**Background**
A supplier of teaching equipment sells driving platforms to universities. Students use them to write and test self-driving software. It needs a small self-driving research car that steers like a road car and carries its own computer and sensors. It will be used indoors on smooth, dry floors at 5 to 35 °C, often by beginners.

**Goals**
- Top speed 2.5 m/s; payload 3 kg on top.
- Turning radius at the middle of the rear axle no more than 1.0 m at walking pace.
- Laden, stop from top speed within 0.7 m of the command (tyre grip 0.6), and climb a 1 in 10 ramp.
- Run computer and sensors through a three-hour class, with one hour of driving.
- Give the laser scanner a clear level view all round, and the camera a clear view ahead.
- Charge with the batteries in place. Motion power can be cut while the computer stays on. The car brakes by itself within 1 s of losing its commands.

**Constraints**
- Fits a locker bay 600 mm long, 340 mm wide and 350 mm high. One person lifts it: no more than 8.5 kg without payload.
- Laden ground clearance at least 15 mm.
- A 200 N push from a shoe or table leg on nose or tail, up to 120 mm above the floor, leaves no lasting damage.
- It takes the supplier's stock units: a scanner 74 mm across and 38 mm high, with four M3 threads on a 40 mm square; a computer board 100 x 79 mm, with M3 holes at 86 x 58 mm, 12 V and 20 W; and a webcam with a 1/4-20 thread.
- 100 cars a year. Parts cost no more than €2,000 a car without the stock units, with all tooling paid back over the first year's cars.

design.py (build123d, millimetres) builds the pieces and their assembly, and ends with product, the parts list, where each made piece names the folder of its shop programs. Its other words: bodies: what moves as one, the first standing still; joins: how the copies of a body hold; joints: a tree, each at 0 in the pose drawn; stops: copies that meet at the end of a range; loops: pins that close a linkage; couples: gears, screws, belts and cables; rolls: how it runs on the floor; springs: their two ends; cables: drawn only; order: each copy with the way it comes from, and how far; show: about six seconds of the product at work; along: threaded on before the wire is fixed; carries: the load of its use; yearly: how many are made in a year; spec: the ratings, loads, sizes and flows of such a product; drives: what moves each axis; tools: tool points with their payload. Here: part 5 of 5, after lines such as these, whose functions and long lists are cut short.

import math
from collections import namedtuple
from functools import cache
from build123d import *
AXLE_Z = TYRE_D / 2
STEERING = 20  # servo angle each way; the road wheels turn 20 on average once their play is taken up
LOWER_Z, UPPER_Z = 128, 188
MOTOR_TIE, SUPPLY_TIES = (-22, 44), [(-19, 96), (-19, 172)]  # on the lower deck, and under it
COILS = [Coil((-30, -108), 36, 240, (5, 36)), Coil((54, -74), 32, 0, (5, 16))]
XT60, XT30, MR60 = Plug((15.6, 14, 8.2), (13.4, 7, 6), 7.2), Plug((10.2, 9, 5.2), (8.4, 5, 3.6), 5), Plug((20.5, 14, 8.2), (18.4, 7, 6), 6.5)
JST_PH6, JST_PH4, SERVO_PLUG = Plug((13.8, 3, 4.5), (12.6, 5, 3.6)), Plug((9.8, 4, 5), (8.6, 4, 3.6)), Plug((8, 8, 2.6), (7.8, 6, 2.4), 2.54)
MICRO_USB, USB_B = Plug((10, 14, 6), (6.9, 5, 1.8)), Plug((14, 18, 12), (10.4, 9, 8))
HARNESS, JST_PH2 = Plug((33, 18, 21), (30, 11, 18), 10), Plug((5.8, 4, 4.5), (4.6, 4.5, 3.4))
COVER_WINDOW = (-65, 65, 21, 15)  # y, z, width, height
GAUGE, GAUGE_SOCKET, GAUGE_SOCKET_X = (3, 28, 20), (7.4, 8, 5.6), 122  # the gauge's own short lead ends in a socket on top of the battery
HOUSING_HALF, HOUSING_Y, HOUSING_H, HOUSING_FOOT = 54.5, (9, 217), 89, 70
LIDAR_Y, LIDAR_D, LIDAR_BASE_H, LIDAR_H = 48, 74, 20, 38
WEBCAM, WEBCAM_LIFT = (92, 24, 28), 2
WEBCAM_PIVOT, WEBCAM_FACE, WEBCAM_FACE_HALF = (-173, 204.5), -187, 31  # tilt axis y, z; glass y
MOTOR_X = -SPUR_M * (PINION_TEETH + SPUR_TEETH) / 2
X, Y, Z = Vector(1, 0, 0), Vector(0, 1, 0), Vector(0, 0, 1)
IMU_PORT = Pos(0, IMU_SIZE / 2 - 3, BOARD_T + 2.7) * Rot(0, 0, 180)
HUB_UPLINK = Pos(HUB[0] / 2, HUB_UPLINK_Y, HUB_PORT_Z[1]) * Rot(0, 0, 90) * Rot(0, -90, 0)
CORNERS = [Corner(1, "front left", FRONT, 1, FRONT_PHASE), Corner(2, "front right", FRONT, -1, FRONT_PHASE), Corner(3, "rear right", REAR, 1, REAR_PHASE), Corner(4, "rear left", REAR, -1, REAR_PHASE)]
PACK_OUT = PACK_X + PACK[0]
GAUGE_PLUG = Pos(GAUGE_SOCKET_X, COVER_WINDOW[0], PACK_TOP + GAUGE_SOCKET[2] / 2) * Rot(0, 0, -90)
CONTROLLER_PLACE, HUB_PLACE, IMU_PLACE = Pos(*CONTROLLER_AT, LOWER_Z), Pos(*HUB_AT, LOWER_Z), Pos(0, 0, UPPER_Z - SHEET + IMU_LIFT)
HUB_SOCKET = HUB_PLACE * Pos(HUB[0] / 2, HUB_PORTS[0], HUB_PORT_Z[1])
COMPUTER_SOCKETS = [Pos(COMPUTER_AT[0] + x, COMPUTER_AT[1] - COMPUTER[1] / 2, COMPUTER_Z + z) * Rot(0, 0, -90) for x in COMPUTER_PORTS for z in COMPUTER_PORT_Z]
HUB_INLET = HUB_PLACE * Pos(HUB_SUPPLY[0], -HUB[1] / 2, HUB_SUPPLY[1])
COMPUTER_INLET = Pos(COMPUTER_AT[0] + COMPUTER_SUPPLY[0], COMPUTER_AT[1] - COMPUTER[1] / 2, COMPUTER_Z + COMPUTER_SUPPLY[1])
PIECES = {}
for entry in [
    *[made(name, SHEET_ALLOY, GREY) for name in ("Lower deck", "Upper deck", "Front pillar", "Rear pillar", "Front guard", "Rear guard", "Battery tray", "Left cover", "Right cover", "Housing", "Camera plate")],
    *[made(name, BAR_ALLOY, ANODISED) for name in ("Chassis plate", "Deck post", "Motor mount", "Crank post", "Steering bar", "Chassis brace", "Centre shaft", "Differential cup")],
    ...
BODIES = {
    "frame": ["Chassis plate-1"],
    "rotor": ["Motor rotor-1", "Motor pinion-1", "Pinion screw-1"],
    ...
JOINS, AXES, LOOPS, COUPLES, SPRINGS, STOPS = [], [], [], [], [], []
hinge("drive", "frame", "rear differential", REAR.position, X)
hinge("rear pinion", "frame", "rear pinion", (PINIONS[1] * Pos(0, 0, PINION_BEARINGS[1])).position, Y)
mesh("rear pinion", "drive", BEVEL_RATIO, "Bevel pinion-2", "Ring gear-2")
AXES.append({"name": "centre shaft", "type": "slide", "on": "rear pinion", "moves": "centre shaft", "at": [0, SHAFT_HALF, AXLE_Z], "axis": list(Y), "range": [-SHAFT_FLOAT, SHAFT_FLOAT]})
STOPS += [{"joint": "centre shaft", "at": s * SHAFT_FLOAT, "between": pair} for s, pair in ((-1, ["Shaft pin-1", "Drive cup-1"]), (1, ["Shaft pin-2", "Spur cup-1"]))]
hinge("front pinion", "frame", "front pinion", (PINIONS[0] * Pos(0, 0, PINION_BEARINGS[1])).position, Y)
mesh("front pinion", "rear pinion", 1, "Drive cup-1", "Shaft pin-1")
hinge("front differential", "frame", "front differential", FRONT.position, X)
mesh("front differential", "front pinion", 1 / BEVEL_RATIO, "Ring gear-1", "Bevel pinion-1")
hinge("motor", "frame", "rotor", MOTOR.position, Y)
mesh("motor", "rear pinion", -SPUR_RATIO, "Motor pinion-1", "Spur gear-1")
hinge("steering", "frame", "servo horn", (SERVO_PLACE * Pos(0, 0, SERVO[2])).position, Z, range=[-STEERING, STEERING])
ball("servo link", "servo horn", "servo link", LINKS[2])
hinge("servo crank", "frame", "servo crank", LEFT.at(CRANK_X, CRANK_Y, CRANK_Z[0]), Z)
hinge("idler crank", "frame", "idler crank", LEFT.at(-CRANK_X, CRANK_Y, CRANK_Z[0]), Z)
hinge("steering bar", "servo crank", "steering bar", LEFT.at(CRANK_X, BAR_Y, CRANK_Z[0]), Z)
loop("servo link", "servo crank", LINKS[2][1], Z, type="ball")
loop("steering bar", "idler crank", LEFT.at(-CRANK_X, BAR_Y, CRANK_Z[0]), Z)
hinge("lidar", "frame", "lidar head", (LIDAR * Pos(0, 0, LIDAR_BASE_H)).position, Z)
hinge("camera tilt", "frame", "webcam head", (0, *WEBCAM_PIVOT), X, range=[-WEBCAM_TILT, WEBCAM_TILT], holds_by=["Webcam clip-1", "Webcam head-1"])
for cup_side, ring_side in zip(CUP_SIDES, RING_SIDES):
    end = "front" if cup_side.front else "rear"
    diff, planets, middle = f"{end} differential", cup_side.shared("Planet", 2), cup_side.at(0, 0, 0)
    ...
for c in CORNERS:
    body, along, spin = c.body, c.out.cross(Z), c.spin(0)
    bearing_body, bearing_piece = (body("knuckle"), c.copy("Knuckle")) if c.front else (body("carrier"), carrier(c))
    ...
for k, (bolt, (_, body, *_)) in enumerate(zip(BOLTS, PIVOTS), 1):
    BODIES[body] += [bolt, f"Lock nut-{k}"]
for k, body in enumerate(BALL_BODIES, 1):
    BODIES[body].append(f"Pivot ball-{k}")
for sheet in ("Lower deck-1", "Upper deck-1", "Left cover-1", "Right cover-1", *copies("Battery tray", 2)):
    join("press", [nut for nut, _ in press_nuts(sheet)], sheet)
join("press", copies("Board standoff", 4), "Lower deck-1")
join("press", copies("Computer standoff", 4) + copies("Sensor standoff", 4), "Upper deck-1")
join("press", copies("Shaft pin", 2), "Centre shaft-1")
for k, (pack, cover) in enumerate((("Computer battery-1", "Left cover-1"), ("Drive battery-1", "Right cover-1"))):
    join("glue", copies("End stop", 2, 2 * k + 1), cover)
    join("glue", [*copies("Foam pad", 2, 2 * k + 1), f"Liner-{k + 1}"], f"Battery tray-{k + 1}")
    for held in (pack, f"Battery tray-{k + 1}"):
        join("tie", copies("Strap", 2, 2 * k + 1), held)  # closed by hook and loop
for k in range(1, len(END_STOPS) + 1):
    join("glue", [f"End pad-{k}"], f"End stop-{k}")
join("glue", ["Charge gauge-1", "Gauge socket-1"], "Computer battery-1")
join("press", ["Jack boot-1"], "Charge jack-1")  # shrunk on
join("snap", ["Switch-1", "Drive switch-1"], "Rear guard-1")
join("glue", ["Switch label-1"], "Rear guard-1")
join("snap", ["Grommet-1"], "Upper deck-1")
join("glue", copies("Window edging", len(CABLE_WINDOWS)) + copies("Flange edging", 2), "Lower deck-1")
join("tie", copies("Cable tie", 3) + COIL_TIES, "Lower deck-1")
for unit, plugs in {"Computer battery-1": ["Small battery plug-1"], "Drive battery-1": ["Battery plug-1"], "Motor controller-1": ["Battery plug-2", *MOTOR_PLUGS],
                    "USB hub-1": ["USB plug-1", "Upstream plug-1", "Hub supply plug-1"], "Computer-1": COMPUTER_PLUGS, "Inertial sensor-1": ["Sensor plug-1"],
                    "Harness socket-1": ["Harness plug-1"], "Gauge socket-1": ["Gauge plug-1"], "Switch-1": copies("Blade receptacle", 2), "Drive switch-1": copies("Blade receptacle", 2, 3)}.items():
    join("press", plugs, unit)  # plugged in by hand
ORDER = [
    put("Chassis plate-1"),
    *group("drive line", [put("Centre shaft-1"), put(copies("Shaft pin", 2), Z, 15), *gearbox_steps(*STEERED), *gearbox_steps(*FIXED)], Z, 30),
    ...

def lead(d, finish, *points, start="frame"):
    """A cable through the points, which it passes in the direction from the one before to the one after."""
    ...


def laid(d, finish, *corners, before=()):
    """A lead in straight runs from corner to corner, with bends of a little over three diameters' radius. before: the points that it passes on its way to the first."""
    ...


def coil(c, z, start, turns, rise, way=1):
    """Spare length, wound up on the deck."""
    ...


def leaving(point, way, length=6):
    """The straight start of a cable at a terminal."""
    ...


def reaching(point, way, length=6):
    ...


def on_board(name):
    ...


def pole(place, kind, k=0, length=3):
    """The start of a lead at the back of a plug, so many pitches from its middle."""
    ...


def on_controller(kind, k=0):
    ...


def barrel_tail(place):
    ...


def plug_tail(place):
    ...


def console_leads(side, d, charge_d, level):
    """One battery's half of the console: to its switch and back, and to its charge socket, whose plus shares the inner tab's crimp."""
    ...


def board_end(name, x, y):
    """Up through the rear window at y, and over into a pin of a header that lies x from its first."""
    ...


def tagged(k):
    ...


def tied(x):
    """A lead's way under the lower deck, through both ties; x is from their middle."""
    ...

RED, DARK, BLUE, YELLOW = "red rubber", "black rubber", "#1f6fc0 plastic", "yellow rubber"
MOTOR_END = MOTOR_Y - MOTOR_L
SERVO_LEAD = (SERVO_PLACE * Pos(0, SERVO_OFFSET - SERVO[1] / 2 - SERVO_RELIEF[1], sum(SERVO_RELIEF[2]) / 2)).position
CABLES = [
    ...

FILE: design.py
    *console_leads(-1, 3.5, 3, 161), *console_leads(1, 2.5, 2, 167),
    *[lead(4, finish, *leaving((MOTOR_X + 9 * k, MOTOR_END - 6, AXLE_Z + 9), -Y), (MOTOR_X + 9 * k, -20, 78), (MOTOR_X + 9 * k, -27, 118), (MOTOR_X + 8 * k, -12, 137), (MOTOR_TIE[0] + 5 * k, 16, 134),
           *[(MOTOR_TIE[0] + 4 * k, MOTOR_TIE[1] + y, LOWER_Z + 2.4) for y in (-6, 6)], (5.5 * k - 13, 68, 134), (6.3 * k + 3, 86, 138), *on_controller(MR60, k)[::-1])
      for k, finish in ((-1, BLUE), (0, YELLOW), (1, DARK))],
    lead(3, DARK, *leaving((MOTOR_X, MOTOR_END - 3, AXLE_Z - 9.5), -Y), (-25, -28, 60), (-14, -35, 116), (-10, -18, 144), (-6, 60, 148), (12, 84, 146), (24, 96, 141), *on_controller(JST_PH6)[::-1]),
    *[lead(1.2, finish, *leaving(SERVO_LEAD - X * x, -Y, 8), (29, -82 - x, SERVO_LEAD.Z), *[(38 + x, y, SERVO_LEAD.Z) for y in (-73, -62, -26)], (35 + x, -9, 46), (22 + x, -5, 80), (6 + x, -14, 102), (x - 8, -16, 120), (x - 8, -8, 138),
           (x - 2, 20, 152), (x, 66, 154), (22 + x, 84, 152), (36 + x, 93, 142), *on_controller(SERVO_PLUG, k)[::-1]) for k, x, finish in ((-1, -1.3, YELLOW), (0, 0, RED), (1, 1.3, DARK))],
    laid(2, DARK, *[(PACK_OUT + GAUGE[0] / 2, COVER_WINDOW[0], z) for z in (COVER_WINDOW[1] + GAUGE[2] / 2, GAUGE_PLUG.position.Z)], GAUGE_PLUG.position + X * GAUGE_SOCKET[1]),
    laid(2, DARK, tied(0.7)[-1], (-18.3, 192, 124), (-22, 202, 112), (-69, 202, 112), (-69, 209, 120), *board_end("gauge", 0, 209),
         before=[*pole(GAUGE_PLUG, JST_PH2), (104, -64, 107.5), (94, -62, 105.5), (68, -51, 105), (33, 3, 113), (-9, 56, 119), (-17, 77, 123), *tied(0.7)[:-1]]),
    lead(3.5, DARK, *leaving(on_board("computer"), Z), (-57, 100, 162), (-38, 64, 170), (-14, 50, 174), (-5, 47, 188), (-7, 38, 205), (-18, 23, 217), *tagged(4), (-46, 24, 226), (-49, 36, 223), (-44, 54, 214), (-34, 76, 203), *barrel_tail(COMPUTER_INLET)[::-1]),
    lead(4, DARK, *leaving(on_board("hub"), Z), (-39, 107, 151), (-46, 90, 158), (-62, 20, 166), (-68, -60, 166), *coil(COILS[0], 162, 180, 5.5, -30), (9, -84, 133), (18, -62, 137), *barrel_tail(HUB_INLET)[::-1]),
    lead(4, DARK, *on_controller(MICRO_USB), (54, 87, 138), (82, 56, 132), (87, -20, 131), *coil(COILS[1], 132, 0, 3, 13, -1)[:-2], (62, -40, 144), *tagged(0), (88, -8, 140), *tagged(1), (86, 28, 146), plug_tail(HUB_SOCKET) + X * 3, plug_tail(HUB_SOCKET)),
    lead(4.5, BLUE, *pole(HUB_PLACE * HUB_UPLINK, USB_B), *tagged(2), (89.5, 23.5, 165), (83, 31, 172.5), (70, 34, 174), (42, 44, 171), (22, 52, 170), (10, 55, 176), (7, 54, 188), (16, 51, 198), (32, 45, 199), (44, 36, 200), (47, 24, 205), (41, 19, 213), (33, 25, 218), *tagged(3),
         (9, 54, 224), (4, 72, 216), *reaching(plug_tail(COMPUTER_SOCKETS[3]), -Y)),
    lead(3, DARK, *leaving((0, WEBCAM_FACE + WEBCAM[1], 216), Y), (0, -134, 214), (0, -104, 198), (6, -76, 190.5), (21, -26, 190.5), (23, 20, 190.5), (22, 58, 193), (8, 78, 200), *reaching(plug_tail(COMPUTER_SOCKETS[2]), -Y), start="webcam head"),
    lead(4, DARK, *leaving((0, LIDAR_Y - LIDAR_D / 2 - 3, UPPER_Z + HOUSING_H + 6.5), -Y, 1), (0, -2, 280), (0, -6, 270.5), (0, -2, 261), (0, 10, 253.5), (0, 26, 245), (-4, 49, 232), (-13, 72, 213), *reaching(plug_tail(COMPUTER_SOCKETS[1]), -Y)),
    lead(3, DARK, *pole(IMU_PLACE * IMU_PORT, JST_PH4), (0, 29, 202), (-3, 36, 222), (-10, 51, 223), (-15, 68, 204), *reaching(plug_tail(COMPUTER_SOCKETS[0]), -Y)),
]


def driving(turned, steering, seconds):
    springs = {c.body("suspension"): 0 for c in CORNERS}
    return {"move": {"drive": turned, "steering": steering, "lidar": turned, **springs}, "seconds": seconds, "steady": True}


product = {
    "name": "Self-driving research car",
    "yearly": 100,
    "pieces": PIECES,
    "bodies": BODIES,
    "joins": JOINS,
    "joints": AXES,
    "stops": STOPS,
    "loops": LOOPS,
    "couples": COUPLES,
    "springs": SPRINGS,
    "rolls": {"along": [0, -1, 0], "wheels": [[c.body("wheel"), c.copy("Tyre")] for c in CORNERS], "driven_by": "rear left wheel"},
    "drives": [
        {"joint": "drive", "by": ["Motor-1", "Motor rotor-1"], "rated": 1.7, "peak": 3.4, "speed": 2800, "brake": False},
        {"joint": "steering", "by": ["Servo-1", "Servo output-1"], "rated": 0.7, "peak": 2, "speed": 350, "brake": False},
        {"joint": "lidar", "by": ["Lidar base-1", "Lidar head-1"], "rated": 0.005, "peak": 0.01, "speed": 3600, "brake": False},
    ],
    "tools": [{"on": "Upper deck-1", "at": [0, -60, UPPER_Z], "payload_kg": 3}],
    "carries": [{"on": ["Upper deck-1"], "newtons": 30}],
    "cables": CABLES,
    "order": ORDER,
    "show": [
        driving(175, 0, 1.5),
        driving(260, STEERING, 1.5),
        driving(375, -STEERING, 2),
        driving(430, 0, 1),
    ],
    # There are two batteries; volts and watts are the computer's. The drive takes 11.1 V and 240 W at its peak
    "spec": {"size": [305, 525, 315], "grams": 7000, "volts": 16.8, "watts": 60},
}
